Owners of private pools want the floor, the walls and the waterline scrubbed and vacuumed without a hose or a cable in the water. We need a cordless robotic pool cleaner that one person can lower in, leave for one charge and lift out again.

It must sink unaided, climb walls to the waterline and stay upright. It meets chlorinated or salted water, sand, hair, leaves and strong sun. When lifted it is full of water, which must run out by itself. The user must be able to empty the collected dirt, and clear hair from the part that moves the water, by hand and without tools. It must not run its motors out of the water. It charges from the charger already sold with our range.

| Target or limit | Value |
|---|---|
| Yearly volume | 20,000 |
| Pool | up to 50 m² floor, 2 m deep |
| Running time per charge | 1.8 h |
| Rated motor power, total | 65 W |
| Supply and charger | 11.1 V nominal; charger 12.6 V, 3 A |
| Charging time | at most 4 h |
| Travel speed | at least 8 m/min |
| Filtered flow | at least 8 m³/h |
| Particles kept | 0.2 mm and larger |
| Dirt held | at least 2 litres, 0.5 kg wet |
| Length × width × height | at most 410 × 440 × 280 mm |
| Mass, dry | at most 9 kg |
| Pull when lifted out full of water | 150 N |
| Sealing of electrical parts | IP68 at 2 m |

---

**What the water asks for**

Two metres of water press with 20 kPa on anything dry. On a wall the robot's small weight under water must be held by friction alone. Out of the water the load is 150 N at the handle. The robot travels with handle and brushes leading; the program calls that end the rear, and so does this text.

**Sinking, and staying on the wall**

1. **A flooded hull round one sealed box.** A dry hull of only 300 × 280 × 150 mm displaces 12.6 litres and needs 12.6 kg to sink; the limit is 9 kg. So water fills the hull, and only one box, with motors, battery and board, stays dry. Four closed-cell foam floats, about 1 litre together, sit high and the box sits low, which keeps the robot upright. I estimate 0.2 to 0.26 kg under water, without ballast.

2. **The pump blows out through the top.** A jet out of the side would give no push onto the floor or wall. A 58 mm pitch propeller at 2,600 rpm in a 55 mm duct moves 20 m³/h without slip, and I count on 14. That is 0.0039 m³/s at 1.7 m/s, or 6.6 N of thrust. With suction at the intake I expect 8.5 N.

3. **Two tracks, not wheels on the floor.** With one driven axle, about half of the 8.5 N gives grip, so 2.6 N of weight needs a friction coefficient of 0.6. Tracks put all of it to use and need 0.3. At the waterline, whatever rises out of the water adds weight; the friction needed there has yet to be worked out. Each is an endless EPDM belt, 38 mm wide, with 64 ribs outside and teeth inside that also drive the front wheel. It is moulded 0.8 % short, which gives about 8 N in each run and saves a tensioner.

**One motor for each track and its brush**

4. **A ring gear in the wheel.** A 37 mm gearmotor gives 0.45 N m at 125 rpm on 12 V. Straight on the wheel that is about 60 m/min. An 18-tooth pinion in a 90-tooth ring, module 1.5, gives 23 rpm and 11 m/min at 11.1 V, with 0.45 × 5 × 0.9 = 2 N m. Backlash of 0.3 mm leaves room for sand.

5. **Torque.** At a friction coefficient of 1, half of the 11 N on the floor (8.5 N and the weight) at 77 mm takes 0.42 N m, and a brush pressed with 1 N takes 1 N × 49 mm × 5 = 0.25 N m. The rest of the 2 N m is for seals, belt and sand. At the 5 N m peak the tooth force is 5 / 0.0675 = 74 N. On 7.2 mm of engaged width that is 74 / (7.2 × 1.5 × 0.31) = 22 MPa, some 25 MPa with the teeth thinned for backlash; acetal yields at about 65. The rated 2 N m gives 10 MPa. The coupling sees 1.1 N m and is rated 1.7.

6. **Brushes from the same ring.** A separate brush motor would need another sealed shaft. Instead a second pinion turns each roller at five times wheel speed, and its fins sweep dirt under the hull to the intake. The fins reach 1.7 mm past the tread and bend. Ten TPE rings sit on two octagonal aluminium cores. A ring's fins are 25 mm long because mould draft thickens them by 0.5 mm; over a whole 133 mm core it would be 2.8 mm.

**From the floor to the basket**

7. **A slot, a chimney and a basket.** Water rises through a 30 × 170 mm slot, past a silicone flap that shuts when the pump stops, into a PP basket with 180 µm mesh. The inside is about 84 × 228 × 114 mm, 2.2 litres with the door's hollow. The basket lifts out under a latched lid, and its bottom door drops the dirt.

8. **Hull seams without gaskets.** Beads and ledges close the shell on the chassis. I expect them to pass 4 of the 14 m³/h, leaving 10 through the basket. Gaskets there would have to be remade at every service, but filtering needs seals all the same, as the check below shows.

9. **A grille that pulls out.** Two snap hooks hold it, so hair can be cleared from the propeller by hand. Gaps of 9 to 11 mm would let a child's finger through to the blades. A small child's is taken as 5.6 mm thick, so the gaps are 5.2 mm. Fingertips find no hold in them, so a 13 mm knob takes the pull, on a rib that runs from hook to hook. The bars leave 16 cm² open, where the wide gaps would leave 21. I estimate that this costs a tenth of the 14 m³/h and leaves 9 through the basket; the water leaves faster, so the push stays. The pump must also not run without the grille, and that is missed: a child in the pool can pull it off while the propeller turns. A magnet in the grille and a sealed switch beside it could stop the pump. Their places, the switch's lead into the box and the time the propeller takes to stop have to be worked out before release; the model has no such switch.

**Keeping the battery dry**

10. **One PC-ABS V0 box.** Separately sealed motors would each need a housing and a cable gland. Water presses the cover down with 102 × 232 mm × 0.02 MPa = 470 N, so its 14 screws only squeeze the 3 mm silicone cord, by a fifth. Walls are 3.5 mm, with ribs under the floor.

11. **Three running shafts.** Each 12 mm stainless output shaft has a 6801 bearing and a double-lip seal. Its pinion runs in its own acetal bush beside the teeth, which takes the tooth force. Pressure angle and overhang raise the 74 N to about 100 N: 100 / (15 × 8.5) = 0.8 MPa. An Oldham coupling takes up 0.5 mm of offset. The 6 mm pump shaft has two seals in line.

12. **Energy.** Pump 38 W, tracks 5 W each and logic 1 W make 49 W; over 1.8 h that is 88 Wh. The pack holds 11.1 V × 9.2 Ah = 102 Wh.

13. **Leads.** Motor and battery leads stay in the box and end in plugs on the board. Two sealed M12 connectors of different coding take the button and the charging socket. A sensor inside the box wall feels the water and keeps the motors off in air.

**Lifting it out full**

14. **The deck carries the hand.** The pull goes from the grip into the deck's bridge, through six screws to the shell and six more to the chassis. If the two rear deck screws took it all, each would see 75 N. The bridge's lips deepen beside the hand and join the deck with 3 mm radii; I estimate 24 MPa there.

15. **Air out, water out.** A 2.4 mm gap on each side, between the handle's rear lip and the hand well, vents the hull as it sinks. Two flaps at the far end, which hangs lowest, swing open to 60° and drain it.

**Making 20,000 a year**

- Injection moulding for nearly all plastic pieces: 0.6° draft as a rule, 2.5 mm skin, 3 to 3.5 mm chassis and box.
- ASA for shell, deck, lid and wheel covers in the sun, PC for button and charging cap, ABS for the chassis, acetal for wheels, gears and bushes, PP for the basket.
- Bearing and seal seats in the box are bored after moulding; moulded draft would spoil the fit.
- One wheel moulding serves all four corners.
- Motor bracket stamped from galvanised steel; roller cores sawn from profile and anodised; mesh, foam seal and check flap die cut.
- Bought: motors, couplings, pack, bearings, seals, connectors, switch, socket, pins, screws.

**Assembly and service**

1. Build the drive set: bracket, gearmotors, couplings, board.
2. Fit pump, seals, duct and propeller to the box cover.
3. Fit shafts, seals and battery to the box, slide in the drive set, close the cover.
4. Fit bushes, bottom cover, flaps, side plates and rollers to the chassis, then the box and pinions.
5. Screw on shell and deck, and plug in two leads through the lid opening.
6. Add basket and lid, then wheels, tracks and wheel covers.

Holes in the wheels let a driver reach the shell's screws. With the box cover off, five screws free the drive set and the pack below it.

**Check against the brief**

- Yearly volume: not shown. Moulding, stamping and die cutting suit it, but cavities and cycle times must be worked out for 200,000 brush rings, 80,000 wheels and 40,000 tracks.
- Size: met, 367 × 398 × 251 mm; limit 410 × 440 × 280.
- Mass: met, 8 kg of 9.
- Motor power: met, 45 + 2 × 10 = 65 W.
- Supply: met, three cells in series, 11.1 V. Whether your charger's plug fits the 2-pin socket is open: we need its drawing, to match the socket to it.
- Speed: met, 11 m/min, and 9 at 3 V a cell, against 8.
- Particles: met by the mesh, 0.18 mm; the basket door's joint has no seal and is to be tested; water drawn in through the seams passes unfiltered. That is a miss: the 0.4 mm gaps round lid and deck and the joint between shell and chassis need seals, and the 2.4 mm vents a valve that shuts under suction.
- Dirt: volume met, 2.2 litres for 2; 0.5 kg on the door's clip to be tested.
- Emptying without tools: met, by a latch, a handle and a clip.
- Clearing the propeller by hand: to be tested, with the pull on the grille's knob; stopping the pump when the grille is off is missed.
- Chlorine, salt, sand and sun: to be tested; acetal grade and bush material must change if they wear or crack, and PC needs a UV-stabilised grade.
- Running time: to be tested; 14 Wh in hand.
- Charging: to be tested; 9.2 Ah / 3 A = 3.1 h plus the final taper.
- Filtered flow: to be tested; 9 m³/h expected.
- Pool of 50 m²: to be tested; 11 m/min × 0.27 m of brush × 108 min sweeps about 320 m², overlaps included.
- 150 N lift, IP68, sinking, climbing, staying upright, draining and staying off in air: to be tested; climbing with the grille in place, as the jet that presses the tracks on leaves through it.

Weak spots, still open:

- The seams waste over a quarter of the pump's flow, until they are sealed.
- A belt that has lost its tension must be replaced; if the 8 N fades too soon, a tensioner must be added.
- On a wall the floats lever the robot off with an estimated 0.26 N m, against 0.56 from the jet.
- The two vents beside the hand well must be open while the robot sinks, or the hull traps air.

design.py (build123d, millimetres) builds the pieces and their assembly, and ends with product, the parts list, where each made piece names the folder of its shop programs. Its other words: bodies: what moves as one, the first standing still; joins: how the copies of a body hold; joints: a tree, each at 0 in the pose drawn; after: joints that move first; holds_by: the pair that keeps a setting, or hand, or load; stops: copies that meet at the end of a range; couples: gears, screws, belts and cables; rolls: how it runs on the floor; springs: their two ends; cables: drawn only; order: each copy with the way it comes from, and how far; show: about six seconds of the product at work; comes_out: pulls right out; along: threaded on before the wire is fixed; in_place: wound, tied or threaded where it sits; limbs: a latch, tab or flap that bends as part of its piece; yearly: how many are made in a year; spec: the ratings, loads, sizes and flows of such a product; drives: what moves each axis; tools: tool points with their payload. Part 1 of 3:

FILE: design.py
"""Cordless tracked pool cleaner. Front (-x) is the end with lid and drain flaps, left (-y) the button's side. It cleans with handle and brushes leading."""

import functools
import math

from build123d import *


ADD, CUT, KEEP = Mode.ADD, Mode.SUBTRACT, Mode.INTERSECT
UP, DOWN, AFT, FORE = (0, 0, 1), (0, 0, -1), (1, 0, 0), (-1, 0, 0)
SIDES = (-1, 1)  # left, right
DRAFT = 0.6
LEAN = 4  # of edges along which the halves of a mould shut on each other
WALL = 2.5
COVE, ROOT = 1.2, 0.8  # radii of inside corners: between walls, and at the roots of ribs
SEAM = 0.4
PILOT = {2.9: 2.3, 3.5: 2.8, 4.2: 3.3}  # holes for thread-forming screws
PASS = {2.9: 3.3, 3: 3.4, 3.5: 4, 4: 4.5, 4.2: 4.7}
DOWEL_D, DOWEL_TIGHT, DOWEL_FREE = 3, 2.98, 3.3  # grooved pins, whose ridges bite 0.22 into the tight hole

# Tracks and wheels
AXLE_X, AXLE_Z = 97.5, 85
TRACK_Y, TRACK_W = 154.5, 38
BAND_R, TREAD_R, RIBS, FIRST_RIB = 75, 77.5, 64, 2
RIB_ROOT, RIB_TIP = (5.6, 37.6), (2, 33)
BELT_TEETH, BELT_TIP_R, BELT_TOOTH = 146, 72.5, (3.7, 1.6)
LIP_W, LIP_R = 4, 73.7
GUIDE_R, GUIDE_T, GUIDE_PLAY = 68.5, 2.4, 0.55  # a flange inside the track runs in the groove between each wheel and its cover
# The track is drawn as moulded, 1.1 into the wheels. They stretch it by 7 mm (0.8 %), which keeps about 8 N in each run
WHEEL_Y, WHEEL_W, WHEEL_TEETH, WHEEL_TIP_R, WHEEL_ROOT_R, WHEEL_TOOTH = 157.5, 28.5, 81, 76.2, 73.5, (3.5, 1.6)
WHEEL_ANGLE = {-1: 180 - 61 * 360 / WHEEL_TEETH, 1: 22 * 360 / WHEEL_TEETH}  # front, rear: a tooth points along the track
RIM_R, STEP_R, WEB_Z, WEB_T = 70.5, 60, 19.5, 3
STUB_D, STUB_END, BUSH_D, HUB_D, BUSH_FLANGE = 24, 181.2, 29, 35, (36, 3)
BUSH_Y, HUB_END, BUSH_KEYS, BUSH_KEY = 150.2, 180.8, 3, (3, 1.4)
RETAINER_D, RETAINER_T, RUN = 34, 3, 0.3
GATE_R, GATE_D = 24, 4  # a stub on the web, under the cover, from which the sprue is cut
ACCESS_R, ACCESS_D = 53.5, 10  # holes in the wheels, through which a driver reaches the shell's screws
COVER_Y, COVER_R, COVER_H, COVER_T, PETALS, PETAL_DEPTH = 189.5, 73.3, 9.5, 2.8, 5, 3.4
PETAL_MOUTH = [(7, 0, 2.5), (42, 24.5, 20), (65.5, 15, 4)]  # half outline: radius, across, corner
PETAL_FLOOR = [(23, 0, 10), (42, 18, 14), (57, 10, 8)]
SPOKE_MOUTH, SPOKE_FLOOR, SPOKE_DEPTH = [(17, 2.4, 1.5), (60, 8.2, 3)], [(27, 1.4, 1), (55, 4.6, 1.5)], 1.6
HOOKS, HOOK_R, HOOK_W, HOOK_T, BARB = 4, 52, 9, 2, 0.8
PLATE_Y, PLATE_H, PLATE_EDGE_R, PLATE_FACE = 190, 5, 76.5, (41, 15, 71.5)
PLATE_POST_Z, PLATE_POST_Y = 28, 165

# Gears: one pinion drives the ring inside the rear wheel, a second takes the roller's drive from it
MODULE, PRESSURE, BACKLASH, RING_TEETH, PINION_TEETH, GEAR_W = 1.5, 20, 0.3, 90, 18, 8
RATIO = RING_TEETH / PINION_TEETH
CENTRES = MODULE * (RING_TEETH - PINION_TEETH) / 2
DRIVE_AT, ROLLER_AT = 180, -45.5
DRIVE_X, DRIVE_Z = AXLE_X - CENTRES, AXLE_Z
ROLLER_X = AXLE_X + CENTRES * math.cos(math.radians(ROLLER_AT))
ROLLER_Z = AXLE_Z + CENTRES * math.sin(math.radians(ROLLER_AT))
PINION_Y, JOURNAL_D, SEAT_D, SEAT_PLAY, SEAT_Y, SLEEVE_L = 156.7, 15, 19, 0.2, 155, 8.5
SHAFT_D, SHAFT_Y, SHAFT_STEP_Y, SHAFT_END_Y, STEM_D, STEM_FLAT, STEM_THREAD = 12, 106.8, 129, 144.5, 8, 3, 9
OLDHAM_D, OLDHAM_Y, OLDHAM_HUB, OLDHAM_DISC, OLDHAM_PLAY = 19, 92, 7.5, 10.5, 0.25  # takes up 0.5 of offset between gearmotor and output shaft
SLOT_W, TENON_PLAY, TENON_H, HEAD_D, RELIEF, SET_SCREW_AT = 5, 0.2, 3.7, 14, (1.1, 0.3), 4
TENON_W = SLOT_W - TENON_PLAY
BUSH_LUG = (1.3, 3, 4)  # keeps a pinion's bush from turning

# Rollers: as they turn, the soft fins reach 1.7 mm past the stretched tread and bend there, with about 2 N in all
ROLLER_R, FINS, FIN_T, FIN_ROOT, FIN_L, RINGS, RING_D = 49.3, 19, 0.8, 1.4, 25, 5, 58.5
SLEEVE_SEAM = 40
CORE_AF, CORE_T, CORE_Y, CORE_L, FLANGE_T = 50, 2, 8, 133, 2.5
RING_L = CORE_L / RINGS
HANGER_X, HANGER_T, HANGER_FOOT = 20, 3, (50, 9, 4.5)

# Skin. The crown is the line of lid and deck from the side; a flank row is z, half width, rear x, corner radius.
CROWN = [(-174.2, 76), (-173.4, 95), (-170.4, 113), (-163.5, 130), (-151, 147), (-125, 173), (-92, 196.5), (-59, 211), (-29, 219.5), (22, 229), (70, 233.5), (112, 235.5)]
FLANK = [(80, 153.6, 175.5, 24), (102, 153.3, 173, 24), (125, 152.9, 167.5, 26), (150, 152.2, 159, 29), (175, 150.5, 147.5, 31), (200, 147.8, 131.5, 30), (220, 146, 115, 27), (241, 144.4, 95, 22)]
EDGE_R = 5
SKIRT = [(-180, 84.3), (-143, 84.3), (-132, 124), (130, 124), (141, 100.3), (180, 100.3)]  # the shell's lower edge
OPEN_Y, OPEN_Z, OPEN_X, OPEN_R = 137.4, 85, 95, 17  # the shell's opening for lid and deck
SEAM_X = -29
BAR_X, BAR_Z, BAR_T = (-151, -146), 111.5, 6  # cross bar, which stops the open lid
SHELF_Z, SIDE_SHELVES, REAR_SHELF = 208, [(-8, 128), (72, 128)], (86, 88)  # the rear ones take the handle's pull
SHELVES, POST_W = [*SIDE_SHELVES, REAR_SHELF], 17.4
SHELL_SCREWS, SHELL_SCREW_Y, SHELL_SCREW_Z = (-124, -71, 124), 152.75, 131.5

# Lid: two creases, each (outer edge, floor, floor, inner edge) at its tip and at the seam
CREASE_TIP, CREASE_SEAM, CREASE_Z = (95.5, 93, 91.5, 89), (77.5, 69.5, 64.5, 60), 103
CREASE_DEPTH, PANEL_DEPTH = 6.5, 4
HINGE_X, HINGE_Z, LID_Z, LID_OPEN, ARM_Y, ARM_T, TOE_Z = -169, 89, 85, 90, 133.8, 4.6, 67
SCOOP_Z, SCOOP_Y, SCOOP_RAMP = 196.5, 42, [(-90, 206.5), (-56, 196.5)]
LATCH_X, LATCH_Z, LATCH_OPEN, LATCH_LUG_Y = -37, 206, 12, (39.5, 58.5)
PADDLE_X, PADDLE_Z, PADDLE_Y, PADDLE_BEVEL = (-57, -32.5), 215.7, 58, 3.5
LEG_X, LEG_W, LEG_T, CATCH_Z, CATCH_X, CATCH_Y, HOOK_X = -41, 36, 2.5, 187.8, -37.5, 57, -35
SPRING_Z, SPRING_X, SPRING_D, SPRING_WIRE, SPRING_FREE = 187, -55, 7, 0.6, 19

# Deck: the arch rises from nothing at the seam to these heights (y, rise) at the handle
ARCH = [(0, 15.5), (81, 9), (96, 2.2), (146, 0)]
ARCH_RUN = 120
HANDLE_X, GRIP_Z = 71.5, 238
ROOT_Y, ROOT_RUN, ROOT_R = 46, 6, 3  # beside the hand, the handle's two lips deepen into their roots
VENT_W = 2.4  # the hull's air leaves between the rear lip and the hand well
# Hollow of the outlet: x, rim y and z, gutter's two y and z, platform y and z
HOLLOW = [(-34, 78.2, 218.5, 70, 65, 212, 60.5, 214.6), (-6, 74.4, 228.5, 68, 63, 216.8, 57.5, 220.8), (22, 70.8, 236, 65.5, 60.5, 219.4, 54.5, 224),
          (48, 67.5, 241.3, 62.5, 57.5, 220.6, 50.5, 225), (76, 64.3, 245, 60, 55, 220.4, 47, 225)]
PLATFORM_X = 52
WELL = [(55, 206.5), (64, 226), (64.5, GRIP_Z)]  # the hand well under the handle: y, z
CHEEK_Y = (46, 52)  # two webs narrow it under the grip: foot, top
WING_X, WING_Z, WING_W = 74, 227.5, 33
WING_SCREWS = [(WING_X + k * 12, 77) for k in SIDES]
PORT_X, PORT_Y, PORT_TILT, PORT_RIM_Z, PORT_HOLE, PORT_FLAT = 39, 104, 6, 234.8, 16.7, 7
SOCKET_Z, SWITCH_Z = 229, 224  # floors of the two wells
CAP_D, CAP_H, CAP_RIBS, CAP_THREAD, BUTTON_D, BUTTON_TRAVEL = 27.5, 14.5, 28, 20, 25, 1.5
TETHER_W = 7
CAP_PITCH, CAP_THREAD_L, SOCKET_THREAD_L = 1.5, 7, 4.5  # the tap's lead takes 1.5 pitches
PUMP_X, GRILLE_Z, GRILLE_TILT, GRILLE_D, GRILLE_RINGS, SPOKES, GRILLE_BAR = 14, 230, 10.5, 66, (47.6, 32.8, 18), 6, 2.2  # gaps of 5.2 keep a child's finger out
KNOB_D, KNOB_Z, KNOB_T, SPINE_T = 13, 10, 3, 3.2
LEDGE_Z, SLEEVE_T, SNAP_W, SNAP_Z, SNAP_L, SNAP_SLOT, SNAP_BARB = 207.5, 2.2, 9, 210.5, 15, 3.3, 0.6  # the grille snaps in from above
GATE_POCKET = (8, 7, 1)

# Chassis
WALL_Y, HULL_T, FLOOR_Z, SILL_Z, SIDE_Z, SWING_R = 149, 3, 12, 82.7, 142, 6.9
SIDE_X, GUIDES = (-147, -137, 135, 145), (-102, -56)  # foot, top, top and foot of the side walls; the basket's guides
PILASTER_DEPTH, BOSS_WEB = 10.3, 2.2
BOW_X, BOW_Z, BOW_R = -113, 67, 55
BAND_Y, BAND_W, BAND_H = 138, 14, 1.4
BAY_X, BAY_R, ROOF_Z, STERN_X, STERN_Z = 84.5, 23.5, 97, 173, 88
INTAKE_X, INTAKE, CHIMNEY_Z = -92, (30, 170), 45.3
RAMP_Y, RAMP_Z, RAMP_FLARE = ([15], [25, 70]), (50, 76), 10  # in front of the basket and behind it, they lead it onto the intake and hold its rim on its door
RAMP_BACK = ((15, 54), (20, 22))  # of the front and the rear ones, at the top and at the foot
SOLE_X, SOLE_Y, SOLE_T, SKID_Y, SKID_W = (-122, -36), 120, 3, 80.5, 8
SOLE_SCREWS = [(-104, 106), (-48, 106)]
FLAP_Y, FLAP_W, FLAP_T, FLAP_ARC, FLAP_RIBS, FLAP_RIB = 65.5, 100, 2, (9, 41), 6, (8.5, 17.4)
PIVOT_X, PIVOT_Z, KNUCKLE_Y, KNUCKLE_R, KNUCKLE_W, FLAP_OPEN = -171.5, 66, 40, 4.6, 9, 60
PIVOT_SCREW, PIVOT_END, PIVOT_POCKET = 10.8, 9.25, 4.9
HEEL_R, HEEL_W = 7.5, 2.8

# Basket
BASKET_X, BASKET, BASKET_Z, BASKET_TOP, BASKET_SLOPE, BASKET_DRAFT, BASKET_R = -93, (92, 236), 41, 158, 22, 1.5, 7
MESH_T, FRAME_BAR, PANES = 0.3, 7, 4
DOOR_Z, DOOR_X, DOOR_LUG_Y, DOOR_LUG_R, DOOR_OPEN, MOUTH_Z = 27, -42.5, 103, 3.6, 218.3, 50
CHECK, CHECK_T, CHECK_X, CHECK_SCREWS, CLIP_Z, CLIP_W = (54, 176), 1.5, -118, (-60, 0, 60), 66, 20
CHECK_EDGE, CHECK_R, CHECK_HOLE, COLLAR_H, CLIP_OPEN = 6.5, 5, 5.9, 1.2, 5.5
MOUTH, INTAKE_SEAL, INTAKE_SEAL_T, SOCKET_R = (28, 166), (34.4, 174.4), 3, 6.5  # the door squeezes the foam on the intake's rim by a quarter
GUARD_H, KEY_X, KEY = 6.5, -84, (14, 10)
PANE_Y, PANE_LAP, PANE_FOOT = 106.5, 3.5, 22
BAIL_L, BAIL_T, BAIL_ARM, BAIL_BAR, BAIL_LIFT, BAIL_EYE = 35, 4, 5.5, 10, 3.5, 6

# Sealed motor box
BOX_X, BOX, BOX_T, BOX_Z, LID_SEAT_Z, BOX_R, BOX_FLANGE = 29, (102, 232), 3.5, 27, 110, 12, (11, 4)
BOX_FEET = [(-6, 96), (62, 96)]
BOX_SCREWS = [*((x, y) for x in (-28, 86) for y in range(-98, 99, 49)), *((x, s * 122) for x in (-2, 68) for s in SIDES)]
HAUNCH, FLOOR_RIBS, FLOOR_RIB = 5, range(-78, 79, 26), (2.4, 9)
CORD, GROOVE = 3, (3.8, 2.35)
BEARING, BEARING_Y, SEAL, SEAL_Y = (12, 21, 5), 114.5, (12, 22, 5), 120  # 6801-2RS; radial shaft seal 12 x 22 x 5
BATTERY, BATTERY_X, PAD_T, PAD_R = (74, 132, 24), 24, 2, 3
BRACKET_Z, BRACKET_T, BRACKET_X, BRACKET_Y, UPRIGHT_X, UPRIGHT_Z = 56, 2, (-15, 73), 84, 28, 104
BRACKET_SCREWS = [(68, 0), (-8, -74), (-8, 74), (20, -74), (20, 74)]
GEARBOX_D, GEARBOX_OFFSET, GEARBOX_PCD, GEARMOTOR_L, AXLE_D, AXLE_L = 37, 7, 31, 72, 6, 21  # 37 mm gearmotor face
BOARD, BOARD_X, BOARD_T, BOARD_HOLES, STANDOFF_L, STANDOFF_HOLE = (44, 136), 8, 1.6, (34, 126), 8, 4.2
CONNECTOR_X, CONNECTOR_Y, CONNECTOR_H, PLUG_L, LEAD_D, COVER_RIBS = 2, 99, 13.5, 30, 5, (40, 64, 113)
SENSOR, SENSOR_X, SENSOR_Z = (28, 16, 6), 12, 44  # on the left end wall; it feels the water through it
TOWER_D, TOWER_Z, PUMP_D, PUMP_L, PUMP_PCD, PUMP_SEAL = 60, 172, 50, 62, 36, (6, 16, 5)
DUCT_D, DUCT_T, DUCT_Z, DUCT_FOOT_R, DUCT_FOOT_Z = 55, 2, 191, 24, 182
PROP_Z, PROP_H, PROP_D, PROP_HUB, PROP_PITCH, BLADES, BLADE_ARC, BLADE_T = 194, 17, 53.5, 13, 58, 3, 90, 2
PLUGS = {"battery": (-14.2, 20), "thermistor": (-14, 32), "charge": (5.5, 26), "button": (-12, -54), "water": (-13, -44), "pump": (-13, -19), "pump signal": (-14, -30),
         "left motor": (8, -52), "right motor": (8, 52)}  # on the board

# Trim: under water the robot weighs about 0.2 kg, between its axles
FLOAT, FLOAT_AT = (58, 68, 65), (85, 37)
BOX_FLOAT, BOX_FLOAT_AT = (77, 51, 68), (15.5, 58.5)


def sin(degrees):
    return math.sin(math.radians(degrees))


def cos(degrees):
    return math.cos(math.radians(degrees))


def tan(degrees):
    return math.tan(math.radians(degrees))


def polar(r, degrees, x=0, y=0):
    return x + r * cos(degrees), y + r * sin(degrees)


def both(points, z):
    """Each (x, y) on the left and on the right, at height z."""
    return [(x, s * y, z) for s in SIDES for x, y in points]


def mirrored(half):
    """A section that is given from its middle outward, with its other half."""
    return [(-u, v) for u, v in reversed(half) if u] + list(half)


def inset(line, depth):
    """An open polyline moved by depth to its right."""
    ways = [(Vector(*b) - Vector(*a)).normalized() for a, b in zip(line, line[1:])]
    normals = [Vector(w.Y, -w.X) for w in (ways[0], *ways, ways[-1])]
    moved = [Vector(*p) + (m + n) * (depth / (1 + m.dot(n))) for p, m, n in zip(line, normals, normals[1:])]
    return [(p.X, p.Y) for p in moved]


def side(y):
    """The side view's plane (x, z) at y; it faces -y."""
    return Plane.XZ.offset(-y)


def across(x):
    """The end view's plane (y, z) at x; it faces +x."""
    return Plane.YZ.offset(x)


def level(z, x=0, y=0):
    return Plane((x, y, z))


def tilted(at, degrees):
    """A level plane that leans toward the front."""
    return Plane(at, (cos(degrees), 0, sin(degrees)), (-sin(degrees), 0, cos(degrees)))


def outline(plane, points):
    """A closed sketch through (u, v) or (u, v, corner radius)."""
    with BuildSketch() as sketch:
        with BuildLine():
            Polyline([p[:2] for p in points], close=True)
        make_face()
        for p in points:
            if len(p) > 2:
                fillet(sketch.vertices().sort_by_distance((p[0], p[1], 0))[0], p[2])
    face = sketch.face()
    return plane * (face if face.normal_at().Z > 0 else -face)


def oblong(plane, size, r=0):
    with BuildSketch(plane) as sketch:
        RectangleRounded(*size, r) if r else Rectangle(*size)
    return sketch.sketch.face()


def flatted(z, d, flat):
    """A round section with a flat toward +x."""
    with BuildSketch(level(z)) as sketch:
        Circle(d / 2)
        with Locations((flat + d / 2, 0)):
            Rectangle(d, d, mode=CUT)
    return sketch.sketch.face()


def slab(plane, points, depth, mode=ADD, both_ways=False):
    extrude(outline(plane, points), depth, dir=plane.z_dir, both=both_ways, mode=mode)


def block(planes, size, height, r=0, draft=DRAFT, mode=ADD):
    """Drafted pads or pockets; size is at the plane, and a negative height goes against it."""
    less = abs(height) * tan(draft)
    tip = (size[0] - 2 * less, size[1] - 2 * less)
    add([Solid.make_loft([oblong(p, size, r).outer_wire(), oblong(p.offset(height), tip, r and r - less).outer_wire()], ruled=True)
         for p in (planes if isinstance(planes, list) else [planes])], mode=mode)


def boss(places, d, height, way=UP, draft=DRAFT, mode=ADD):
    """Round bosses or holes, d across at their places and narrowing along way."""
    with Locations(*[Plane(p, z_dir=way) for p in places]):
        if draft:
            Cone(d / 2, d / 2 - height * tan(draft), height, align=(Align.CENTER, Align.CENTER, Align.MIN), mode=mode)
        else:
            Cylinder(d / 2, height, align=(Align.CENTER, Align.CENTER, Align.MIN), mode=mode)


def hole(places, d, depth, way=UP, draft=0):
    boss(places, d, depth, way, draft, CUT)


def pilot(places, screw, depth, way=UP):
    """Holes for thread-forming screws, with a lead-in."""
    hole(places, PILOT[screw] + 0.1, depth, way, DRAFT)
    hole(places, screw, 0.5, way, 35)


def turned(points, mode=ADD):
    """Revolves (radius, z) about the z axis."""
    revolve(outline(Plane.XZ, points), Axis.Z, mode=mode)


def rib(plane, points, thickness, mode=ADD, pull=UP):
    """A rib on the plane's outline. It is thickness at its first point and thins from there along the pull, by the draft."""
    root = plane.from_local_coords(points[0][:2])
    faces = [[Vector(p[0], p[1], s * (thickness / 2 - abs((plane.from_local_coords(p[:2]) - root).dot(Vector(pull))) * tan(DRAFT))) for p in points] for s in SIDES]
    add(Solid.make_loft([Wire.make_polygon([plane.from_local_coords(p) for p in face]) for face in faces], ruled=True), mode=mode)


def flare(u, half, z, height):
    """An outline that is twice half wide about u at z, and leans outward as it rises."""
    return [(u + du, v) for du, v in mirrored([(half, z), (half + height * tan(LEAN), z + height)])]


def cove(builder, r, where=lambda at: True, select=Select.LAST, over=0):
    """Rounds the sharp inside corners that the last feature left, if they are longer than over and their middles lie where."""
    faces = {edge: [] for edge in builder.edges(select) if edge.length > over and where(edge @ 0.5)}
    for face in builder.faces():
        for edge in face.edges():
            if edge in faces:
                faces[edge].append((face.normal_at(edge @ 0.5), edge % 0.5))
    fillet([edge for edge, pair in faces.items() if pair[0][0].cross(pair[-1][0]).dot(pair[0][1]) < -0.5], r)


# ---------------------------------------------------------------- the skin that shell, lid and deck are cut from

@functools.cache
def crown():
    return Edge.make_spline([Vector(x, 0, z) for x, z in CROWN])


def crown_where(axis, value):
    """How far along the crown it reaches that x (axis 0) or z (axis 2)."""
    low, high = 0, 1
    for _ in range(24):
        middle = (low + high) / 2
        low, high = (middle, high) if tuple(crown() @ middle)[axis] < value else (low, middle)
    return low


def crown_z(x):
    return (crown() @ crown_where(0, x)).Z


def crown_plane(u):
    """Square to the crown: u across the robot, v out of the skin."""
    return Plane(crown() @ u, (0, 1, 0), crown() % u)


@functools.cache
def under_crown(depth):
    line = [crown_plane(k / 30).from_local_coords((0, -depth)) for k in range(31)]
    with BuildPart() as body:
        with BuildSketch(Plane.XZ):
            with BuildLine():
                Spline([(p.X, p.Z) for p in line])
                Polyline((line[-1].X, line[-1].Z), (220, line[-1].Z), (220, 60), (line[0].X, 60), (line[0].X, line[0].Z))
            make_face()
        extrude(amount=170, both=True)
    return body.part


@functools.cache
def flanks(depth):
    """The leaning sides and the sloping back, depth inside the skin."""
    with BuildPart() as body:
        sections = []
        for k, (z, half, back, r) in enumerate(FLANK):
            below, above = FLANK[max(k - 1, 0)], FLANK[min(k + 1, len(FLANK) - 1)]
            x, y = back - depth * math.hypot(1, (above[2] - below[2]) / (above[0] - below[0])), half - depth
            sections.append(outline(level(z), [(-200, -y), (x, -y, r - depth), (x, y, r - depth), (-200, y)]))
        loft(sections)
    return body.part


@functools.cache
def hull(depth):
    with BuildPart() as body:
        add(flanks(depth))
        add(under_crown(depth), mode=KEEP)
        top = body.faces().sort_by_distance(crown() @ 0.5)[0]
        fillet([e for e in top.edges() if e.center().Z > FLANK[0][0] + 1], EDGE_R - depth)
    return body.part


@functools.cache
def opening(less, z0=70):
    """The plan of lid and deck, which widens upward by the draft."""
    with BuildPart() as body:
        sections = []
        for z in (z0, 270):
            y, x = OPEN_Y - less + (z - OPEN_Z) * tan(DRAFT), OPEN_X - less + (z - GRIP_Z) * tan(DRAFT)
            sections.append(outline(level(z), [(-200, -y), (x, -y, OPEN_R - less), (x, y, OPEN_R - less), (-200, y)]))
        loft(sections, ruled=True)
    return body.part


@functools.cache
def shell_opening():
    """The opening, stepped down to the shelves and the cross bar."""
    with BuildPart() as body:
        add(opening(0))
        slab(Plane.XZ, [(BAR_X[0] - 0.5, 60), (BAR_X[0], BAR_Z), (SEAM_X - 12, BAR_Z), (SEAM_X - 6, SHELF_Z), (120, SHELF_Z), (120, 60)], 160, CUT, True)
        fillet(body.edges().filter_by_position(Axis.Z, SHELF_Z - 1, SHELF_Z + 1).filter_by_position(Axis.X, SEAM_X, 120), COVE)
    return body.part


def well_section(out, top):
    """Across the hand well, out beyond its inner face and up to top."""
    line = inset(mirrored([(0, WELL[0][1]), *WELL[:2], (WELL[2][0] + (top - GRIP_Z) * 0.04, top)]), out)
    return [p for p in line if abs(p[0]) > 1]


def below_skirt():
    return [*SKIRT, (SKIRT[-1][0], 20), (SKIRT[0][0], 20)]


def shell_cheek():
    """From the side: the inner wall that carries a hinge pin and an end of the cross bar."""
    foot = BAR_Z - BAR_T - 1
    return [(-180, 80), (BAR_X[0] - 7, 80), (BAR_X[0] - 1, foot), (BAR_X[1], foot), (BAR_X[1] + (165 - foot) * tan(LEAN), 165), (-180, 165)]


def shelf_post(u):
    """The outline of the post by which a shelf hangs from the opening's rim."""
    return flare(u, POST_W / 2, SHELF_Z - 3, 36)


def make_shell():
    with BuildPart() as inside:
        for s in SIDES:
            for x, y in SIDE_SHELVES:
                block(level(SHELF_Z + 1, x, s * (y + 2.4)), (15, 20.8), -4)
                rib(side(s * (y + 9.8)), shelf_post(x), 6.75)
                for dx in (-7.5, 7.5):
                    rib(across(x + dx), [(s * 152, 240), (s * (y - 7), 240), (s * (y - 7.5), SHELF_Z - 3), (s * 152, SHELF_Z - 20)], 2.6)
            x, y = REAR_SHELF
            block(level(SHELF_Z + 1, x + 2.5, s * y), (19, 15), -4)
            rib(across(OPEN_X - 0.2), shelf_post(s * y), 6.75)
            for dy in (-7.5, 7.5):
                rib(side(s * y + dy), [(140, 240), (x - 6.2, 240), (x - 6.6, SHELF_Z - 2), (x + 4, SHELF_Z - 11), (140, SHELF_Z - 11)], 2.8)
            extrude(outline(Plane((0, s * (OPEN_Y - 1), 0), (1, 0, 0), (0, -cos(DRAFT), s * sin(DRAFT))), shell_cheek()), 4.4, dir=(0, s, 0))
        bar = [(BAR_X[0] - 1, BAR_Z + 1), (BAR_X[0] - 1, BAR_Z - BAR_T), (BAR_X[1] - 0.3, BAR_Z - BAR_T), (BAR_X[1] - 0.2, BAR_Z + 1)]
        slab(Plane.XZ, bar, OPEN_Y + 1.2, both_ways=True)
    with BuildPart() as shell:
        add(hull(0))
        add(hull(WALL) - inside.part, mode=CUT)
        slab(Plane.XZ, below_skirt(), 170, CUT, True)
        add(shell_opening(), mode=CUT)
        slab(across(OPEN_X - 10), well_section(WALL + SEAM, 260), 70, CUT)
        cove(shell, COVE, lambda at: at.X < BAR_X[0], Select.ALL, 40)  # the cheeks
        cove(shell, ROOT, lambda at: at.X > OPEN_X + 5 or at.X > SEAM_X and abs(at.Y) > OPEN_Y + 5, Select.ALL, 20)  # the shelves' ribs, on the skin
        cove(shell, ROOT, lambda at: abs(at.Z - SHELF_Z + 3) < 0.01, Select.ALL, 15)  # and under the shelves
        for s in SIDES:
            hole([(x, s * 160, SHELL_SCREW_Z) for x in SHELL_SCREWS], PASS[3.5], 15, (0, -s, 0))
            hole([(HINGE_X, s * 160, HINGE_Z)], DOWEL_TIGHT, 25, (0, -s, 0))
        hole(both(SHELVES, SHELF_Z + 1), PASS[3.5], 5, DOWN)
    return shell.part


@functools.cache
def over_lid(depth, reach):
    """All that lies outside the lid's creased face, from depth under it to reach above it."""
    start, tip, seam = crown_where(2, LID_Z - 7), crown_where(2, CREASE_Z), crown_where(0, SEAM_X)
    with BuildPart() as body:
        sections = []
        for k in range(19):
            u = start + (seam + 0.02 - start) * k / 18
            t = (u - tip) / (seam - tip)
            f = min(max(t, 0), 1)
            fade = f * f * (6 - 8 * f + 3 * f * f)
            ys = [a + (b - a) * t for a, b in zip(CREASE_TIP, CREASE_SEAM)]
            line = [(ys[3], -PANEL_DEPTH * fade), (ys[2], -CREASE_DEPTH * fade), (ys[1], -CREASE_DEPTH * fade), (ys[0], 0), (150 + reach, 0)]
            line = inset(mirrored(line), depth)
            plane = crown_plane(u)
            sections.append(Wire.make_polygon([plane.from_local_coords(p) for p in (*line, (line[-1][0], reach), (line[0][0], reach))]))
        add(Solid.make_loft(sections))
    return body.part


@functools.cache
def scoop(depth, top):
    """The lid's finger scoop, grown by depth: a ramp down to its floor, and sides that rise at 45 degrees."""
    with BuildPart() as body:
        slab(across(SCOOP_RAMP[0][0]), inset(mirrored([(SCOOP_Y - 5, SCOOP_Z - 5), (SCOOP_Y + top - SCOOP_Z, top)]), depth), 66)
        slab(Plane.XZ, [*inset([*SCOOP_RAMP, (-20, SCOOP_Z)], depth), (-20, 230), (-95, 230)], 70, KEEP, True)
    return body.part


def make_lid():
    u, v = BAR_X[0] - HINGE_X, BAR_Z - BAR_T - HINGE_Z
    stop = HINGE_X + u * cos(LID_OPEN) + v * sin(LID_OPEN)  # the arms' rear edge meets the cross bar when the lid is open
    with BuildPart() as lid:
        add(over_lid(WALL, 8))
        add(scoop(WALL, PADDLE_Z))
        slab(Plane.XZ, [(-190, 60), (-190, LID_Z), (HINGE_X - 4.8, LID_Z), (HINGE_X - 2.1, LID_Z - 2), (HINGE_X, LID_Z - 2), (HINGE_X, 60)], 170, CUT, True)  # the edge swings in the sill's groove
        for s in SIDES:  # hinge arms, stiffening ribs, latch lugs and spring seat
            rib(side(s * ARM_Y), [(stop + 0.6, 143), (-176, 112), (-176, LID_Z), (HINGE_X + 5.2, LID_Z), (stop - 7, TOE_Z), (stop - 0.03, TOE_Z)], ARM_T)
            cove(lid, ROOT, over=30)
            edge = [crown_plane(crown_where(0, x)) for x in (-160, -145, -125, -105, -75, -50, -38)]
            top, low = ([(p.X, p.Z) for p in (e.from_local_coords((0, v)) for e in edge)] for v in (2, -7.5))
            finger = [(x, BASKET_TOP + 0.1 + (x - BASKET_X) * tan(BASKET_SLOPE)) for x in (INTAKE_X - 4, INTAKE_X + 4)]  # holds the basket down on its seal
            rib(side(s * 112), [(low[-1][0] + 0.5, top[-1][1]), *top[-2::-1], *low[:4], *finger, *low[4:]], 3.4)
            cove(lid, ROOT, lambda at: at.X < -39 and at.Z > crown_z(at.X) - 6)
            rib(side(s * LATCH_LUG_Y[1]), [(LATCH_X - 4.5, 214), (LATCH_X - 4, LATCH_Z - 4), (LATCH_X + 4, LATCH_Z - 4), (LATCH_X + 4.5, 214)], 3.6)
            block(level(SCOOP_Z - 1, CATCH_X + 3.5, s * (LEG_W / 2 + 7)), (4.5, 2.4), CATCH_Z + WALL - SCOOP_Z + 1)
            rib(side(s * 6), [(SPRING_X - 1, SCOOP_Z - 1), (SPRING_X - 0.8, SPRING_Z - 5), (SPRING_X + 2, SPRING_Z - 5), (SPRING_X + 6, SCOOP_Z - 1)], 2.2)
        block(level(SCOOP_Z - 1, SPRING_X - 0.6), (3.6, 15.4), SPRING_Z - 5.5 - SCOOP_Z + 1)
        add(over_lid(0, 30), mode=CUT)
        add(scoop(0, PADDLE_Z + 2), mode=CUT)
        add(opening(SEAM, TOE_Z - 1), mode=KEEP)
        slab(Plane.XZ, [(SEAM_X - SEAM - 0.4, 185), (SEAM_X - SEAM + 0.2, 240), (0, 240), (0, 185)], 170, CUT, True)
        slot = LATCH_X + (LEG_X - LATCH_X) / cos(LATCH_OPEN) - (LATCH_Z - SCOOP_Z + WALL) * tan(LATCH_OPEN) - 0.03  # its end stops the latch
        block(level(SCOOP_Z + 1, slot + 10), (20, LEG_W + 1), -5, draft=0, mode=CUT)
        hole([(SPRING_X + 3, 0, SPRING_Z)], SPRING_D + 0.6, 3, FORE)
        for s in SIDES:
            hole([(HINGE_X, s * 140, HINGE_Z)], DOWEL_FREE, 140 - ARM_Y + 5, (0, -s, 0))
            hole([(LATCH_X, s * (LATCH_LUG_Y[1] + 6), LATCH_Z)], DOWEL_FREE, 18, (0, -s, 0))
    return lid.part


def make_latch():
    cheek, foot, top = SCOOP_Y - 0.7, SCOOP_Z + 0.02, PADDLE_Z - 2.6

    def section(lift):
        return mirrored([(cheek, foot + lift), (PADDLE_Y - 0.6 * lift, foot + PADDLE_Y - cheek + 0.4 * lift), (PADDLE_Y - PADDLE_BEVEL, PADDLE_Z)])

    with BuildPart() as latch:
        for x, less, end in zip(PADDLE_X, (0.2, 0.1), (section(0), section(1.1))):  # the rear end has room to rock
            loft([outline(across(LEG_X), section(0)), outline(across(x), inset([end[-1], *end, end[0]], -less)[1:-1])], ruled=True)
        for x0, x1 in ((LEG_X, PADDLE_X[0] - 1), (LEG_X + LEG_T, PADDLE_X[1] + 1)):  # finger room in front, cored behind
            rooms = [(x, abs(x - x0) * tan(DRAFT)) for x in (x0, x1)]
            loft([outline(across(x), mirrored([(cheek - 5 + more, foot - 1), (cheek - 4 + top - foot + 2 * more, top + more)])) for x, more in rooms], ruled=True, mode=CUT)
            cove(latch, COVE, lambda at: abs(at.X - x0) < 0.1)
        slab(Plane.XZ, [(LEG_X - 5.5, SCOOP_Z), (LEG_X - 5.8, top - 5), (PADDLE_X[0] - 1, top + 0.8), (PADDLE_X[0] - 1, SCOOP_Z)], 60, CUT, True)
        for s in SIDES:
            slab(level(SCOOP_Z), [(PADDLE_X[0] - 1, s * (PADDLE_Y - 12)), (PADDLE_X[0] + 11, s * (PADDLE_Y + 1)), (PADDLE_X[0] - 1, s * (PADDLE_Y + 1))], 20, CUT)
            block(Plane((LEG_X + 1, s * LATCH_LUG_Y[0], LATCH_Z + 2.3), (0, 0, 1), AFT), (11.6, 3.4), LATCH_X + 3.5 - LEG_X - 1)
        hook = [(LEG_X, SCOOP_Z + 1), (LEG_X, CATCH_Z - 6.5), (LEG_X + LEG_T, CATCH_Z - 6.5), (HOOK_X, CATCH_Z - 1.3), (HOOK_X, CATCH_Z - 0.2),
                (LEG_X + LEG_T, CATCH_Z - 0.1, ROOT), (LEG_X + LEG_T, SCOOP_Z + 1)]
        slab(Plane.XZ, hook, LEG_W / 2, both_ways=True)
        rear, tip, z = LEG_X + LEG_T, SEAM_X - 1.2, SCOOP_Z - 1.2  # a shelf and a lip close the lid's slot
        shelf = [(LEG_X + 1, z - 2), (rear, z - 2), (rear, z - 0.9, ROOT), (tip, z - 0.8), (tip, z + 0.8), (rear, z + 0.9, ROOT), (rear, z + 2), (LEG_X + 1, z + 2)]
        slab(Plane.XZ, shelf, LEG_W / 2, both_ways=True)
        lip = [(LEG_X + 1, SCOOP_Z + 0.2), (LEG_X - 4, SCOOP_Z + 0.25), (LEG_X - 4, SCOOP_Z + 1.75), (LEG_X, SCOOP_Z + 1.8, ROOT), (LEG_X, SCOOP_Z + 3), (LEG_X + 1, SCOOP_Z + 3)]
        slab(Plane.XZ, lip, cheek - 1.5, both_ways=True)
        boss([(LEG_X, 0, SPRING_Z)], 4.4, 3, FORE, 8)
        for s in SIDES:
            hole([(LATCH_X, s * 60, LATCH_Z)], DOWEL_TIGHT, 63 - LATCH_LUG_Y[0], (0, -s, 0))
    return latch.part


def make_spring():
    with BuildPart() as spring:
        boss([(0, 0, 0)], SPRING_D, LEG_X - SPRING_X, draft=0)
        hole([(0, 0, 0)], SPRING_D - 2 * SPRING_WIRE, LEG_X - SPRING_X)
    return spring.part


@functools.cache
def over_arch(depth, reach):
    """All that lies above the deck's arch, from depth under it."""
    with BuildPart() as body:
        sections = []
        for x in range(-38, 111, 21):
            z, rise = crown_z(x), max(sin(90 * (x - SEAM_X) / ARCH_RUN), 0) + 0.02
            lower = depth * math.hypot(1, (crown_z(x + 1) - crown_z(x - 1)) / 2)
            line = inset(mirrored([(y + reach * (y > OPEN_Y), z + h * rise) for y, h in ARCH]), lower)
            points = [across(x).from_local_coords(p) for p in (*line, (line[-1][0], 252 + reach), (line[0][0], 252 + reach))]
            arch = Edge.make_three_point_arc(*points[2:5])
            sections.append(Wire([arch, *(Edge.make_line(a, b) for a, b in zip(points[4:] + points[:2], points[5:] + points[:3]))]))
        add(Solid.make_loft(sections))
    return body.part


@functools.cache
def over_deck(depth, reach):
    """The same with the hollow of the outlet."""
    with BuildPart() as body:
        add(over_arch(depth, reach))
        lip, sections = Plane((HANDLE_X + depth * 0.8, 0, GRIP_Z + 3.5), z_dir=(1, 0, -tan(1))), []
        for x, rim_y, rim_z, y0, y1, z, edge_y, top in HOLLOW:
            line = inset(mirrored([(0, top + 0.5), (edge_y, top), (y1, z), (y0, z), (rim_y + (rim_y - y0) * 4 / (rim_z - z), rim_z + 4)]), depth)
            points = [across(x).from_local_coords(p) for p in (*line, (line[-1][0], 251), (line[0][0], 251))]
            platform = Edge.make_three_point_arc(*points[3:6])
            sections.append(Wire([platform, *(Edge.make_line(a, b) for a, b in zip(points[5:] + points[:3], points[6:] + points[:4]))]))
        add(Solid.make_loft(sections).split(lip, Keep.BOTTOM))
    return body.part


def hand_gap(less=0):
    """From the side: where the deck's hollow ends, and the hand well goes on under the handle."""
    return inset([(PLATFORM_X - 0.4, 190), (PLATFORM_X + 0.6 - 5 * tan(LEAN), 219.5), (PLATFORM_X + 0.6, 224.5), (HANDLE_X - 0.3, 240), (HANDLE_X - 0.2, GRIP_Z + 3.5), (HANDLE_X + 3, GRIP_Z + 3.5)], less)


def under_lip(z):
    """From the end: the room under a lip of the handle, whose edge lies at z over the hand."""
    y, root_z = WELL[2][0] + WALL + VENT_W, GRIP_Z + SEAM
    half = [(ROOT_Y, z, 2 * ROOT_R), (ROOT_Y + ROOT_RUN, root_z, ROOT_R), (y, root_z, ROOT_R), (y + (root_z - 180) * tan(LEAN), 180)]
    return [(-u, *more) for u, *more in reversed(half)] + half


@functools.cache
def under_handle():
    with BuildPart() as body:
        slab(Plane.XZ, [*hand_gap(), (HANDLE_X + 3.6, 190)], WELL[2][0] + 7.5, both_ways=True)
        slab(across(PLATFORM_X - 2), under_lip(GRIP_Z + 3.5), 30, KEEP)
        slab(across(OPEN_X - 17.5), under_lip(GRIP_Z + 3), 45)
    return body.part


SOCKET_PLANE = tilted((PORT_X, PORT_Y, SOCKET_Z), PORT_TILT)
WELLS = {-1: (BUTTON_D + 1, SWITCH_Z), 1: (CAP_D + 4, SOCKET_Z)}
TETHER_X = PORT_X - 24
GRILLE_BORE = GRILLE_D + 0.9


@functools.cache
def deck_wells(depth):
    """The two wells, grown by depth."""
    with BuildPart() as body:
        for s, (d, z) in WELLS.items():
            with BuildPart():
                boss([(PORT_X, s * PORT_Y, z - depth - 3)], d + 2 * depth, 30, draft=-1)
                if s > 0:  # the tether's notch
                    block(level(z - depth - 6, TETHER_X + 4, PORT_Y), (14 + 2 * depth, TETHER_W + 2 * depth), 30, 1 + depth, -1)
                split(bisect_by=(SOCKET_PLANE if s > 0 else level(z)).offset(-depth))
    return body.part


def catch_outline():
    """The end view of the wall that hangs from the deck's front and carries the latch's catch."""
    return flare(0, CATCH_Y, CATCH_Z, SHELF_Z - CATCH_Z)


def make_deck():
    with BuildPart() as deck:
        add(over_deck(WALL, 2))
        cove(deck, ROOT, lambda at: at.X > SEAM_X and at.Z > GRILLE_Z)
        slab(Plane.XZ, [(SEAM_X - 2, 225), (SEAM_X - 2, SHELF_Z), (SEAM_X + 2.3, SHELF_Z), (SEAM_X + 2.6, 225)], OPEN_Y + 3, both_ways=True)
        cove(deck, COVE, lambda at: SEAM_X + 2 < at.X < SEAM_X + 3)
        slab(Plane.XZ, [(OPEN_X - 2.9, 250), (OPEN_X - 2.6, 232), (OPEN_X + 2, 232), (OPEN_X + 2, 250)], 112, both_ways=True)
        cove(deck, ROOT, lambda at: OPEN_X - 3 < at.X < OPEN_X - 2)
        add(deck_wells(WALL))
        cove(deck, COVE, lambda at: at.X > PORT_X - 10 and abs(at.Y) > PORT_Y - 8)
        for places, d, r in (([(PUMP_X, 0, LEDGE_Z - WALL)], GRILLE_BORE + 2 * SLEEVE_T, COVE), (both(SHELVES, SHELF_Z), 7.5, ROOT)):
            boss(places, d, 36, draft=-DRAFT)
            cove(deck, r)
        boss(both(WING_SCREWS, WING_Z), 6.5, 36, draft=-DRAFT)
        add(over_deck(0, 20), mode=CUT)
        cove(deck, COVE, lambda at: abs(at.Y) > WELL[0][0] and at.Z < WING_Z, over=60)  # the gutters beside the outlet
        add(opening(SEAM), mode=KEEP)
        with BuildPart():  # the latch's catch
            slab(across(CATCH_X), catch_outline(), 12)
            slab(Plane.XZ, [(CATCH_X, CATCH_Z), (SEAM_X + 2.1, CATCH_Z), (SEAM_X + 2.3, SHELF_Z), (CATCH_X, SHELF_Z)], 70, KEEP, True)
        ledge = [(CATCH_X - 1.3, CATCH_Z - 0.5), (CATCH_X + 1, CATCH_Z + WALL), (SEAM_X - 0.3, CATCH_Z + WALL, COVE)]
        slab(Plane.XZ, [*ledge, (SEAM_X + SEAM, 240), (-60, 240), (-60, CATCH_Z - 0.5)], 170, CUT, True)
        slab(Plane.XZ, [(OPEN_X, 234.5), (OPEN_X - 2, 252), (120, 252), (120, 234.5)], 100, CUT, True)
        add(under_handle(), mode=CUT)
        cove(deck, ROOT_R, lambda at: abs(at.X - HANDLE_X) < 0.2 and at.Z > GRIP_Z + 2, Select.ALL)  # where the front lip meets the hollow's walls
        cove(deck, ROOT_R, lambda at: HANDLE_X - 3 < at.X < HANDLE_X - 2 and abs(at.Z - GRIP_Z - SEAM) < 0.01, Select.ALL)  # and their lower edges
        rim = Plane((PORT_X, -PORT_Y, PORT_RIM_Z), z_dir=(-tan(PORT_TILT), -tan(PORT_TILT), 1))
        with BuildPart():  # the bezel round the button leans with the shoulder
            boss([(PORT_X, -PORT_Y, PORT_RIM_Z - 8)], BUTTON_D + 10, 12, draft=8)
            split(bisect_by=rim, keep=Keep.BOTTOM)
            add(over_arch(WALL / 2, 20), mode=KEEP)
        add(deck_wells(0), mode=CUT)
        cove(deck, COVE, lambda at: at.Y < 0 or at.X > PORT_X - 10)
        hole([rim.offset(3).origin], BUTTON_D + 7.5, 8, -rim.z_dir, 27)
        hole([(PORT_X, -PORT_Y, 240)], PORT_HOLE, 30, DOWN)
        extrude(Pos(PORT_X, PORT_Y) * Rot(0, 0, 90) * flatted(240, PORT_HOLE, PORT_FLAT + 0.15), 30, dir=DOWN, mode=CUT)  # the flat keeps the socket from turning with its cap
        hole([(TETHER_X, PORT_Y, 240)], 2, 20, DOWN)
        hole([(PUMP_X, 0, LEDGE_Z)], GRILLE_BORE, 30, draft=-DRAFT)
        hole([(PUMP_X, 0, LEDGE_Z - WALL)], GRILLE_BORE - 4, WALL)
        block(level(SNAP_Z, PUMP_X), (SNAP_W + 0.6, 2 * GRILLE_D), LEDGE_Z - WALL - SNAP_Z, draft=-LEAN, mode=CUT)  # notches for the grille's hooks
        with BuildPart(mode=CUT):  # a pocket in the ledge for the scar of the grille's gate
            block(level(LEDGE_Z, PUMP_X + GRILLE_BORE / 2), GATE_POCKET[:2], -GATE_POCKET[2])
            boss([(PUMP_X, 0, LEDGE_Z)], GRILLE_BORE, WALL, DOWN, mode=KEEP)
        for (x, y), above in zip(SHELVES, (-2, -2, 2.5)):  # the rear ones lie under the arch
            pilot(both([(x, y)], SHELF_Z), 3.5, crown_z(x) + above - SHELF_Z)
        pilot(both(WING_SCREWS, WING_Z), 2.9, 12)
    return deck.part


def over_wing():
    """From the side: the recess in the hand well's wall above each wing."""
    return flare(WING_X, WING_W / 2 + 0.1, WING_Z - 2, 14)


def make_hand_well():
    with BuildPart() as well:
        slab(across(PLATFORM_X - 2), well_section(WALL, GRIP_Z), 90)
        for s in SIDES:  # wings
            rib(side(s * (WELL[1][0] + WALL + 10)), over_wing(), 20.3, CUT)
            block(level(WING_Z, WING_X, s * (WING_SCREWS[0][1] - 6)), (WING_W, 24), -WALL, 3, 0)
        with BuildPart(mode=CUT):
            slab(across(PLATFORM_X), well_section(0, GRIP_Z + 2), 100)
            slab(Plane.XZ, [(PLATFORM_X + 3.2, 200), (PLATFORM_X + 2.7, 245), (40, 245), (40, 200)], 100, CUT, True)
        cove(well, COVE, lambda at: abs(at.Y) < WELL[2][0] + 1)
        for s in SIDES:
            (y0, z0), (y1, z1), (y2, _) = WELL
            cheek = [(CHEEK_Y[0], z0 - 1), (y0, z0 - 1), (y1 + 1, z1), (y2 + 1, GRIP_Z - 0.2), (CHEEK_Y[1], GRIP_Z - 0.2)]
            rib(across(HANDLE_X + 2.5), [(s * y, z) for y, z in cheek], WALL)
            cove(well, ROOT, lambda at: abs(at.Y) > WELL[0][0], over=8)
        cove(well, ROOT, lambda at: abs(at.Y) > WELL[1][0] + 2 and abs(at.X - WING_X) < 1, Select.ALL, 30)  # the wings' roots
        slab(Plane.XZ, [*hand_gap(SEAM)[:4], (HANDLE_X, 260), (30, 260), (30, 190)], 100, CUT, True)
        add(flanks(0), mode=KEEP)
        hole(both(WING_SCREWS, WING_Z + 1), PASS[2.9], 5, DOWN)
    return well.part


def grip_nose():
    """From the end: the room for the grip's nose between the front lip's roots."""
    end = ROOT_Y + ROOT_RUN - 1.4
    return mirrored([(ROOT_Y - 3.6, GRIP_Z + 4.5), (end, GRIP_Z + 0.6), (end + 3 * tan(LEAN), GRIP_Z - 2.4)])


def make_grip():
    x0, x1, (ear_x, ear_y) = HANDLE_X + 0.2, OPEN_X - 3.4, WING_SCREWS[1]
    with BuildPart() as grip:
        slab(Plane.XZ, [(x0, GRIP_Z, 2), (x1, GRIP_Z, 3), (x1, GRIP_Z + 3.3), (x1 - 0.15, 252), (x0 + 2.35, 252), (x0 + 2.2, GRIP_Z + 3.3, ROOT), (x0, GRIP_Z + 3.3)], 70, both_ways=True)
        with BuildPart(mode=CUT):  # its nose ends at the front lip's roots
            slab(Plane.XZ, [(x0 - 1, GRIP_Z - 1), (x0 + 2.1, GRIP_Z - 1), (x0 + 2.2, GRIP_Z + 3.3), (x0 + 2.35, 252), (x0 - 1, 252)], 70, both_ways=True)
            slab(across(x0 - 2), grip_nose(), 6, CUT)
        block(level(GRIP_Z, x0), (60, 2 * WELL[2][0] + 4), 15, mode=KEEP)
        block([level(GRIP_Z + WALL, (x0 + x1) / 2 + 1, y) for y in (-44, 0, 44)], (x1 - x0 - 8.6, 41.5), 15, 1.5, -DRAFT, CUT)  # cored between ribs
        cove(grip, COVE)
        for s in SIDES:  # ears round two bosses of the deck
            block(level(GRIP_Z, ear_x, s * (ear_y - 3.5)), (10.2, 18), 2.2, 2, 0)
        hole(both([WING_SCREWS[1]], GRIP_Z), 7.1, 3)
        add(over_arch(WALL + 0.15, 20), mode=CUT)
    return grip.part


def hook_slots():
    """Tapered slots on both sides of the grille's hooks"""
    with BuildPart() as slots:
        block([level(LEDGE_Z - GRILLE_Z, k * (SNAP_W + SNAP_SLOT - 0.3) / 2) for k in SIDES], (SNAP_SLOT, 2 * GRILLE_D), SNAP_L, draft=LEAN)
    return slots.part

def make_grille():
    """A pull on its knob takes it out, to clear the propeller."""
    top, foot, catch, r = tilted((0, 0, 0), GRILLE_TILT), LEDGE_Z - GRILLE_Z, SNAP_Z - GRILLE_Z, GRILLE_BORE / 2
    with BuildPart() as grille:
        boss([(0, 0, foot)], GRILLE_D + 0.6, 30, draft=1)
        split(bisect_by=top, keep=Keep.BOTTOM)
        fillet(grille.faces().sort_by(Axis.Z)[-1].edges(), 1.5)
        with BuildPart():  # two barbs, on hooks that slots free from the skirt
            turned([(r - 1, foot), (r - 0.2, foot), (r + SNAP_BARB, catch - 0.9), (r + SNAP_BARB, catch - 0.45), (r - 1, catch + 0.6)])
            block(level(foot), (SNAP_W + SNAP_SLOT, 2 * GRILLE_D), SNAP_L, draft=0, mode=KEEP)
        add(hook_slots(), mode=CUT)
        hole([(0, 0, foot)], GRILLE_D - 3, SNAP_L - 2, draft=1)
        hole([(0, 0, foot)], GRILLE_D - 4, 30, draft=1)
        with BuildPart():  # the bars
            with BuildSketch(level(-15)):
                Circle(GRILLE_D / 2 - 2.15)
                Circle(GRILLE_D / 2 - 4, mode=CUT)
                for d in GRILLE_RINGS:
                    Circle(d / 2)
                    Circle(d / 2 - GRILLE_BAR, mode=CUT)
                with PolarLocations((GRILLE_D / 2 - 3 + GRILLE_RINGS[-1] / 2 - 1) / 2, SPOKES, 90):
                    Rectangle(GRILLE_D / 2 - 2 - GRILLE_RINGS[-1] / 2, GRILLE_BAR)
            extrude(amount=30)
            split(bisect_by=top, keep=Keep.BOTTOM)
            split(bisect_by=top.offset(-2.8))
        end, neck = GRILLE_D / 2 - 3, KNOB_D / 2 - 0.5  # a rib from hook to hook carries the knob, whose underside is moulded through the gaps beside the rib
        rib(across(0), [(-end, -2.5), (end, -2.5), (end, -0.6), (neck, KNOB_Z + 1), (-neck, KNOB_Z + 1), (-end, -0.6)], SPINE_T)
        turned([(0, KNOB_Z), (KNOB_D / 2, KNOB_Z), (KNOB_D / 2 - 0.1, KNOB_Z + KNOB_T, 1), (0, KNOB_Z + KNOB_T)])
    return grille.part


def make_button():
    with BuildPart() as button:
        with BuildSketch(Plane.XZ):
            with BuildLine():
                r = BUTTON_D / 2
                Polyline((0, 7.8), (0, 5.6), (r - 2.1, 4.2), (r - 2, 0), (r, 0), (r - 0.1, 5.6))
                TangentArc((0, 7.8), (r - 0.1, 5.6), tangent=(1, 0))
            make_face()
        revolve(axis=Axis.Z)
        boss([(0, 0, 6)], 11.5, 5.5, DOWN)  # bonded onto the switch's plunger
        hole([(0, 0, 0)], 8.2, 5, draft=0.5)
    return button.part


def make_cap(tapped=True):
    r, core = CAP_D / 2, (CAP_THREAD - CAP_PITCH) / 2
    with BuildPart() as cap:
        turned([(0, CAP_H), (r - 7, CAP_H), (r - 0.2, CAP_H - 1.2, 2), (r, 0), (CAP_THREAD / 2 + 0.4, 0), (core + 0.1, 1), (core, 9.5), (5.6, 9.5), (5, CAP_H - 2.5), (0, CAP_H - 2.5)])
        boss([(*polar(r - 0.1, 360 * k / CAP_RIBS), 0) for k in range(CAP_RIBS)], 1.8, CAP_H - 3.2)
        boss([(0, 0, CAP_H)], 4.5, 1.5)
        hole([(0, 0, CAP_H + 1.5)], 1.8, 2.5, DOWN)
        if tapped:  # the thread is tapped after moulding
            hole([(0, 0, 0)], CAP_THREAD, CAP_THREAD_L)
    return cap.part


# ---------------------------------------------------------------- tracks and wheels

PITCH_R = (BAND_R + TREAD_R) / 2
BELT_L = 4 * AXLE_X + 2 * math.pi * PITCH_R
GUIDE_Z = WHEEL_Y + WHEEL_W + GUIDE_PLAY - TRACK_Y  # from the track's inner edge


def on_belt(s):
    """The frame at s along the belt from the top of the front wheel: origin on the line of the axles, x outward."""
    lap, s = divmod(s % BELT_L, BELT_L / 2)
    x, turn = min(s, 2 * AXLE_X) - AXLE_X, math.degrees(max(s - 2 * AXLE_X, 0) / PITCH_R)
    return Rot(0, 0, 180 * lap) * Location((x, 0, 0), (0, 0, 90 - turn))


def make_track():
    with BuildPart() as track:
        for r, z, width in ((BAND_R, 0, TRACK_W), (LIP_R, TRACK_W - LIP_W, LIP_W), (GUIDE_R, GUIDE_Z, GUIDE_T)):
            with BuildSketch(level(z)):
                SlotCenterToCenter(2 * AXLE_X, 2 * TREAD_R)
                SlotCenterToCenter(2 * AXLE_X, 2 * r, mode=CUT)
            extrude(amount=width)
        root, tip = (w / 2 for w in BELT_TOOTH)
        section = [(BELT_TIP_R, -tip), (BAND_R + 0.2, -root), (BAND_R + 0.2, root), (BELT_TIP_R, tip)]
        tooth = Solid.extrude(outline(level(2), section), (0, 0, GUIDE_Z - 1))
        cleat = Solid.make_loft([oblong(Plane((r, 0, TRACK_W / 2 - shift), (0, 1, 0), AFT), size).outer_wire()
                                 for r, size, shift in ((TREAD_R - 0.3, RIB_ROOT, 0), (AXLE_Z, RIB_TIP, 0.8))], ruled=True)
        add([on_belt(BELT_L / 4 + AXLE_X + (k + 0.5) * BELT_L / BELT_TEETH) * tooth for k in range(BELT_TEETH)])
        add([on_belt(FIRST_RIB + k * BELT_L / RIBS) * cleat for k in range(RIBS)])
    return track.part


def gear(plane, teeth, low, high, thinner):
    """Involute teeth between two radii, the first on +x."""
    pitch_r = MODULE * teeth / 2
    base_r = pitch_r * cos(PRESSURE)

    def half(r):
        roll = math.acos(min(base_r / r, 1))
        return math.degrees((math.pi * MODULE / 2 - thinner) / (2 * pitch_r) + tan(PRESSURE) - math.radians(PRESSURE) - math.tan(roll) + roll)

    radii = (max(low, base_r), (max(low, base_r) + high) / 2, high)
    edges = []
    for k in range(teeth):
        a = 360 * k / teeth
        for s in SIDES:
            edges.append(Edge.make_three_point_arc(*(polar(r, a + s * half(r)) for r in radii)))
            if low < base_r:
                edges.append(Edge.make_line(polar(low, a + s * half(low)), polar(base_r, a + s * half(low))))
        edges.append(Edge.make_line(polar(high, a - half(high)), polar(high, a + half(high))))
        edges.append(Edge.make_line(polar(low, a + half(low)), polar(low, a + 360 / teeth - half(low))))
    return plane * Face(Wire(edges))


def keyed(z, d, play=0):
    """The wheel bush's outside, with its keys."""
    with BuildSketch(level(z)) as sketch:
        Circle(d / 2 + play)
        with PolarLocations(d / 2, BUSH_KEYS):
            Rectangle(2 * (BUSH_KEY[1] + play), BUSH_KEY[0] + 2 * play)
    return sketch.sketch.face()


def make_wheel():
    hub0, hub1, step = BUSH_Y + BUSH_FLANGE[1] - WHEEL_Y, HUB_END - WHEEL_Y, GEAR_W + WEB_T
    with BuildPart() as wheel:
        rims = []
        for z in (0, WHEEL_W):
            less = z * tan(DRAFT)
            root, tip = (math.degrees((w / 2 - less * 0.65) / WHEEL_TIP_R) for w in WHEEL_TOOTH)
            corners = ((WHEEL_ROOT_R, -root), (WHEEL_TIP_R, -tip), (WHEEL_TIP_R, tip), (WHEEL_ROOT_R, root))
            rims.append(Wire.make_polygon([(*polar(r - less, a + 360 * k / WHEEL_TEETH), z) for k in range(WHEEL_TEETH) for r, a in corners]))
        add(Solid.make_loft(rims, ruled=True))
        turned([(HUB_D / 2, WHEEL_W + 1), (HUB_D / 2, WEB_Z + WEB_T), (STEP_R + WEB_T - 0.2, WEB_Z + WEB_T, 1), (STEP_R + WEB_T, step, 1), (RIM_R - 0.4, step, 1), (RIM_R, WHEEL_W + 1)], CUT)
        turned([(0, WHEEL_W + 1), (0, hub1), (HUB_D / 2 + 1, hub1), (HUB_D / 2 + 1, WHEEL_W + 1)], CUT)
        turned([(0, -1), (0, WEB_Z), (STEP_R - 0.2, WEB_Z, 1), (STEP_R, GEAR_W), (STEP_R + 1, GEAR_W), (STEP_R + 1, -1)], CUT)
        extrude(gear(Plane.XY, RING_TEETH, MODULE * (RING_TEETH / 2 - 0.8), MODULE * (RING_TEETH / 2 + 1.4), -BACKLASH / 2), GEAR_W, dir=UP, mode=CUT)
        boss([(0, 0, WEB_Z + 1)], HUB_D + 0.6, WEB_Z + 1 - hub0, DOWN)
        for k in range(2 * HOOKS):
            spoke = Plane((0, 0, 0), (*polar(1, 360 * (k + 0.5) / (2 * HOOKS)), 0), (*polar(1, 360 * (k + 0.5) / (2 * HOOKS) - 90), 0))
            rib(spoke, [(HUB_D / 2 - 1, WEB_Z + 1), (HUB_D / 2 - 1, 0), (HUB_D / 2 + 2, 0), (35, WEB_Z - 6), (STEP_R + 1, WEB_Z - 6), (STEP_R + 1, WEB_Z + 1)], 2.2)
        boss([(*polar(GATE_R, 90 / HOOKS), WEB_Z + WEB_T)], GATE_D, WHEEL_W - WEB_Z - WEB_T, draft=3)
        loft([keyed(hub0, BUSH_D, 0.35), keyed(hub1, BUSH_D, 0.35 - (hub1 - hub0) * tan(DRAFT))], ruled=True, mode=CUT)
        with BuildSketch(level(WEB_Z)):
            with PolarLocations(HOOK_R - HOOK_T / 2 - 0.55, HOOKS):
                Rectangle(HOOK_T + 1.3, HOOK_W + 0.6)
            with PolarLocations(34, 2 * HOOKS):  # drains
                Circle(5)
            with PolarLocations(ACCESS_R, HOOKS, 180 / HOOKS):
                Circle(ACCESS_D / 2)
        extrude(amount=WEB_T, mode=CUT)
    return wheel.part


def dome_z(r):
    return COVER_H - 3.8 * (r / (COVER_R - 4.3)) ** 2
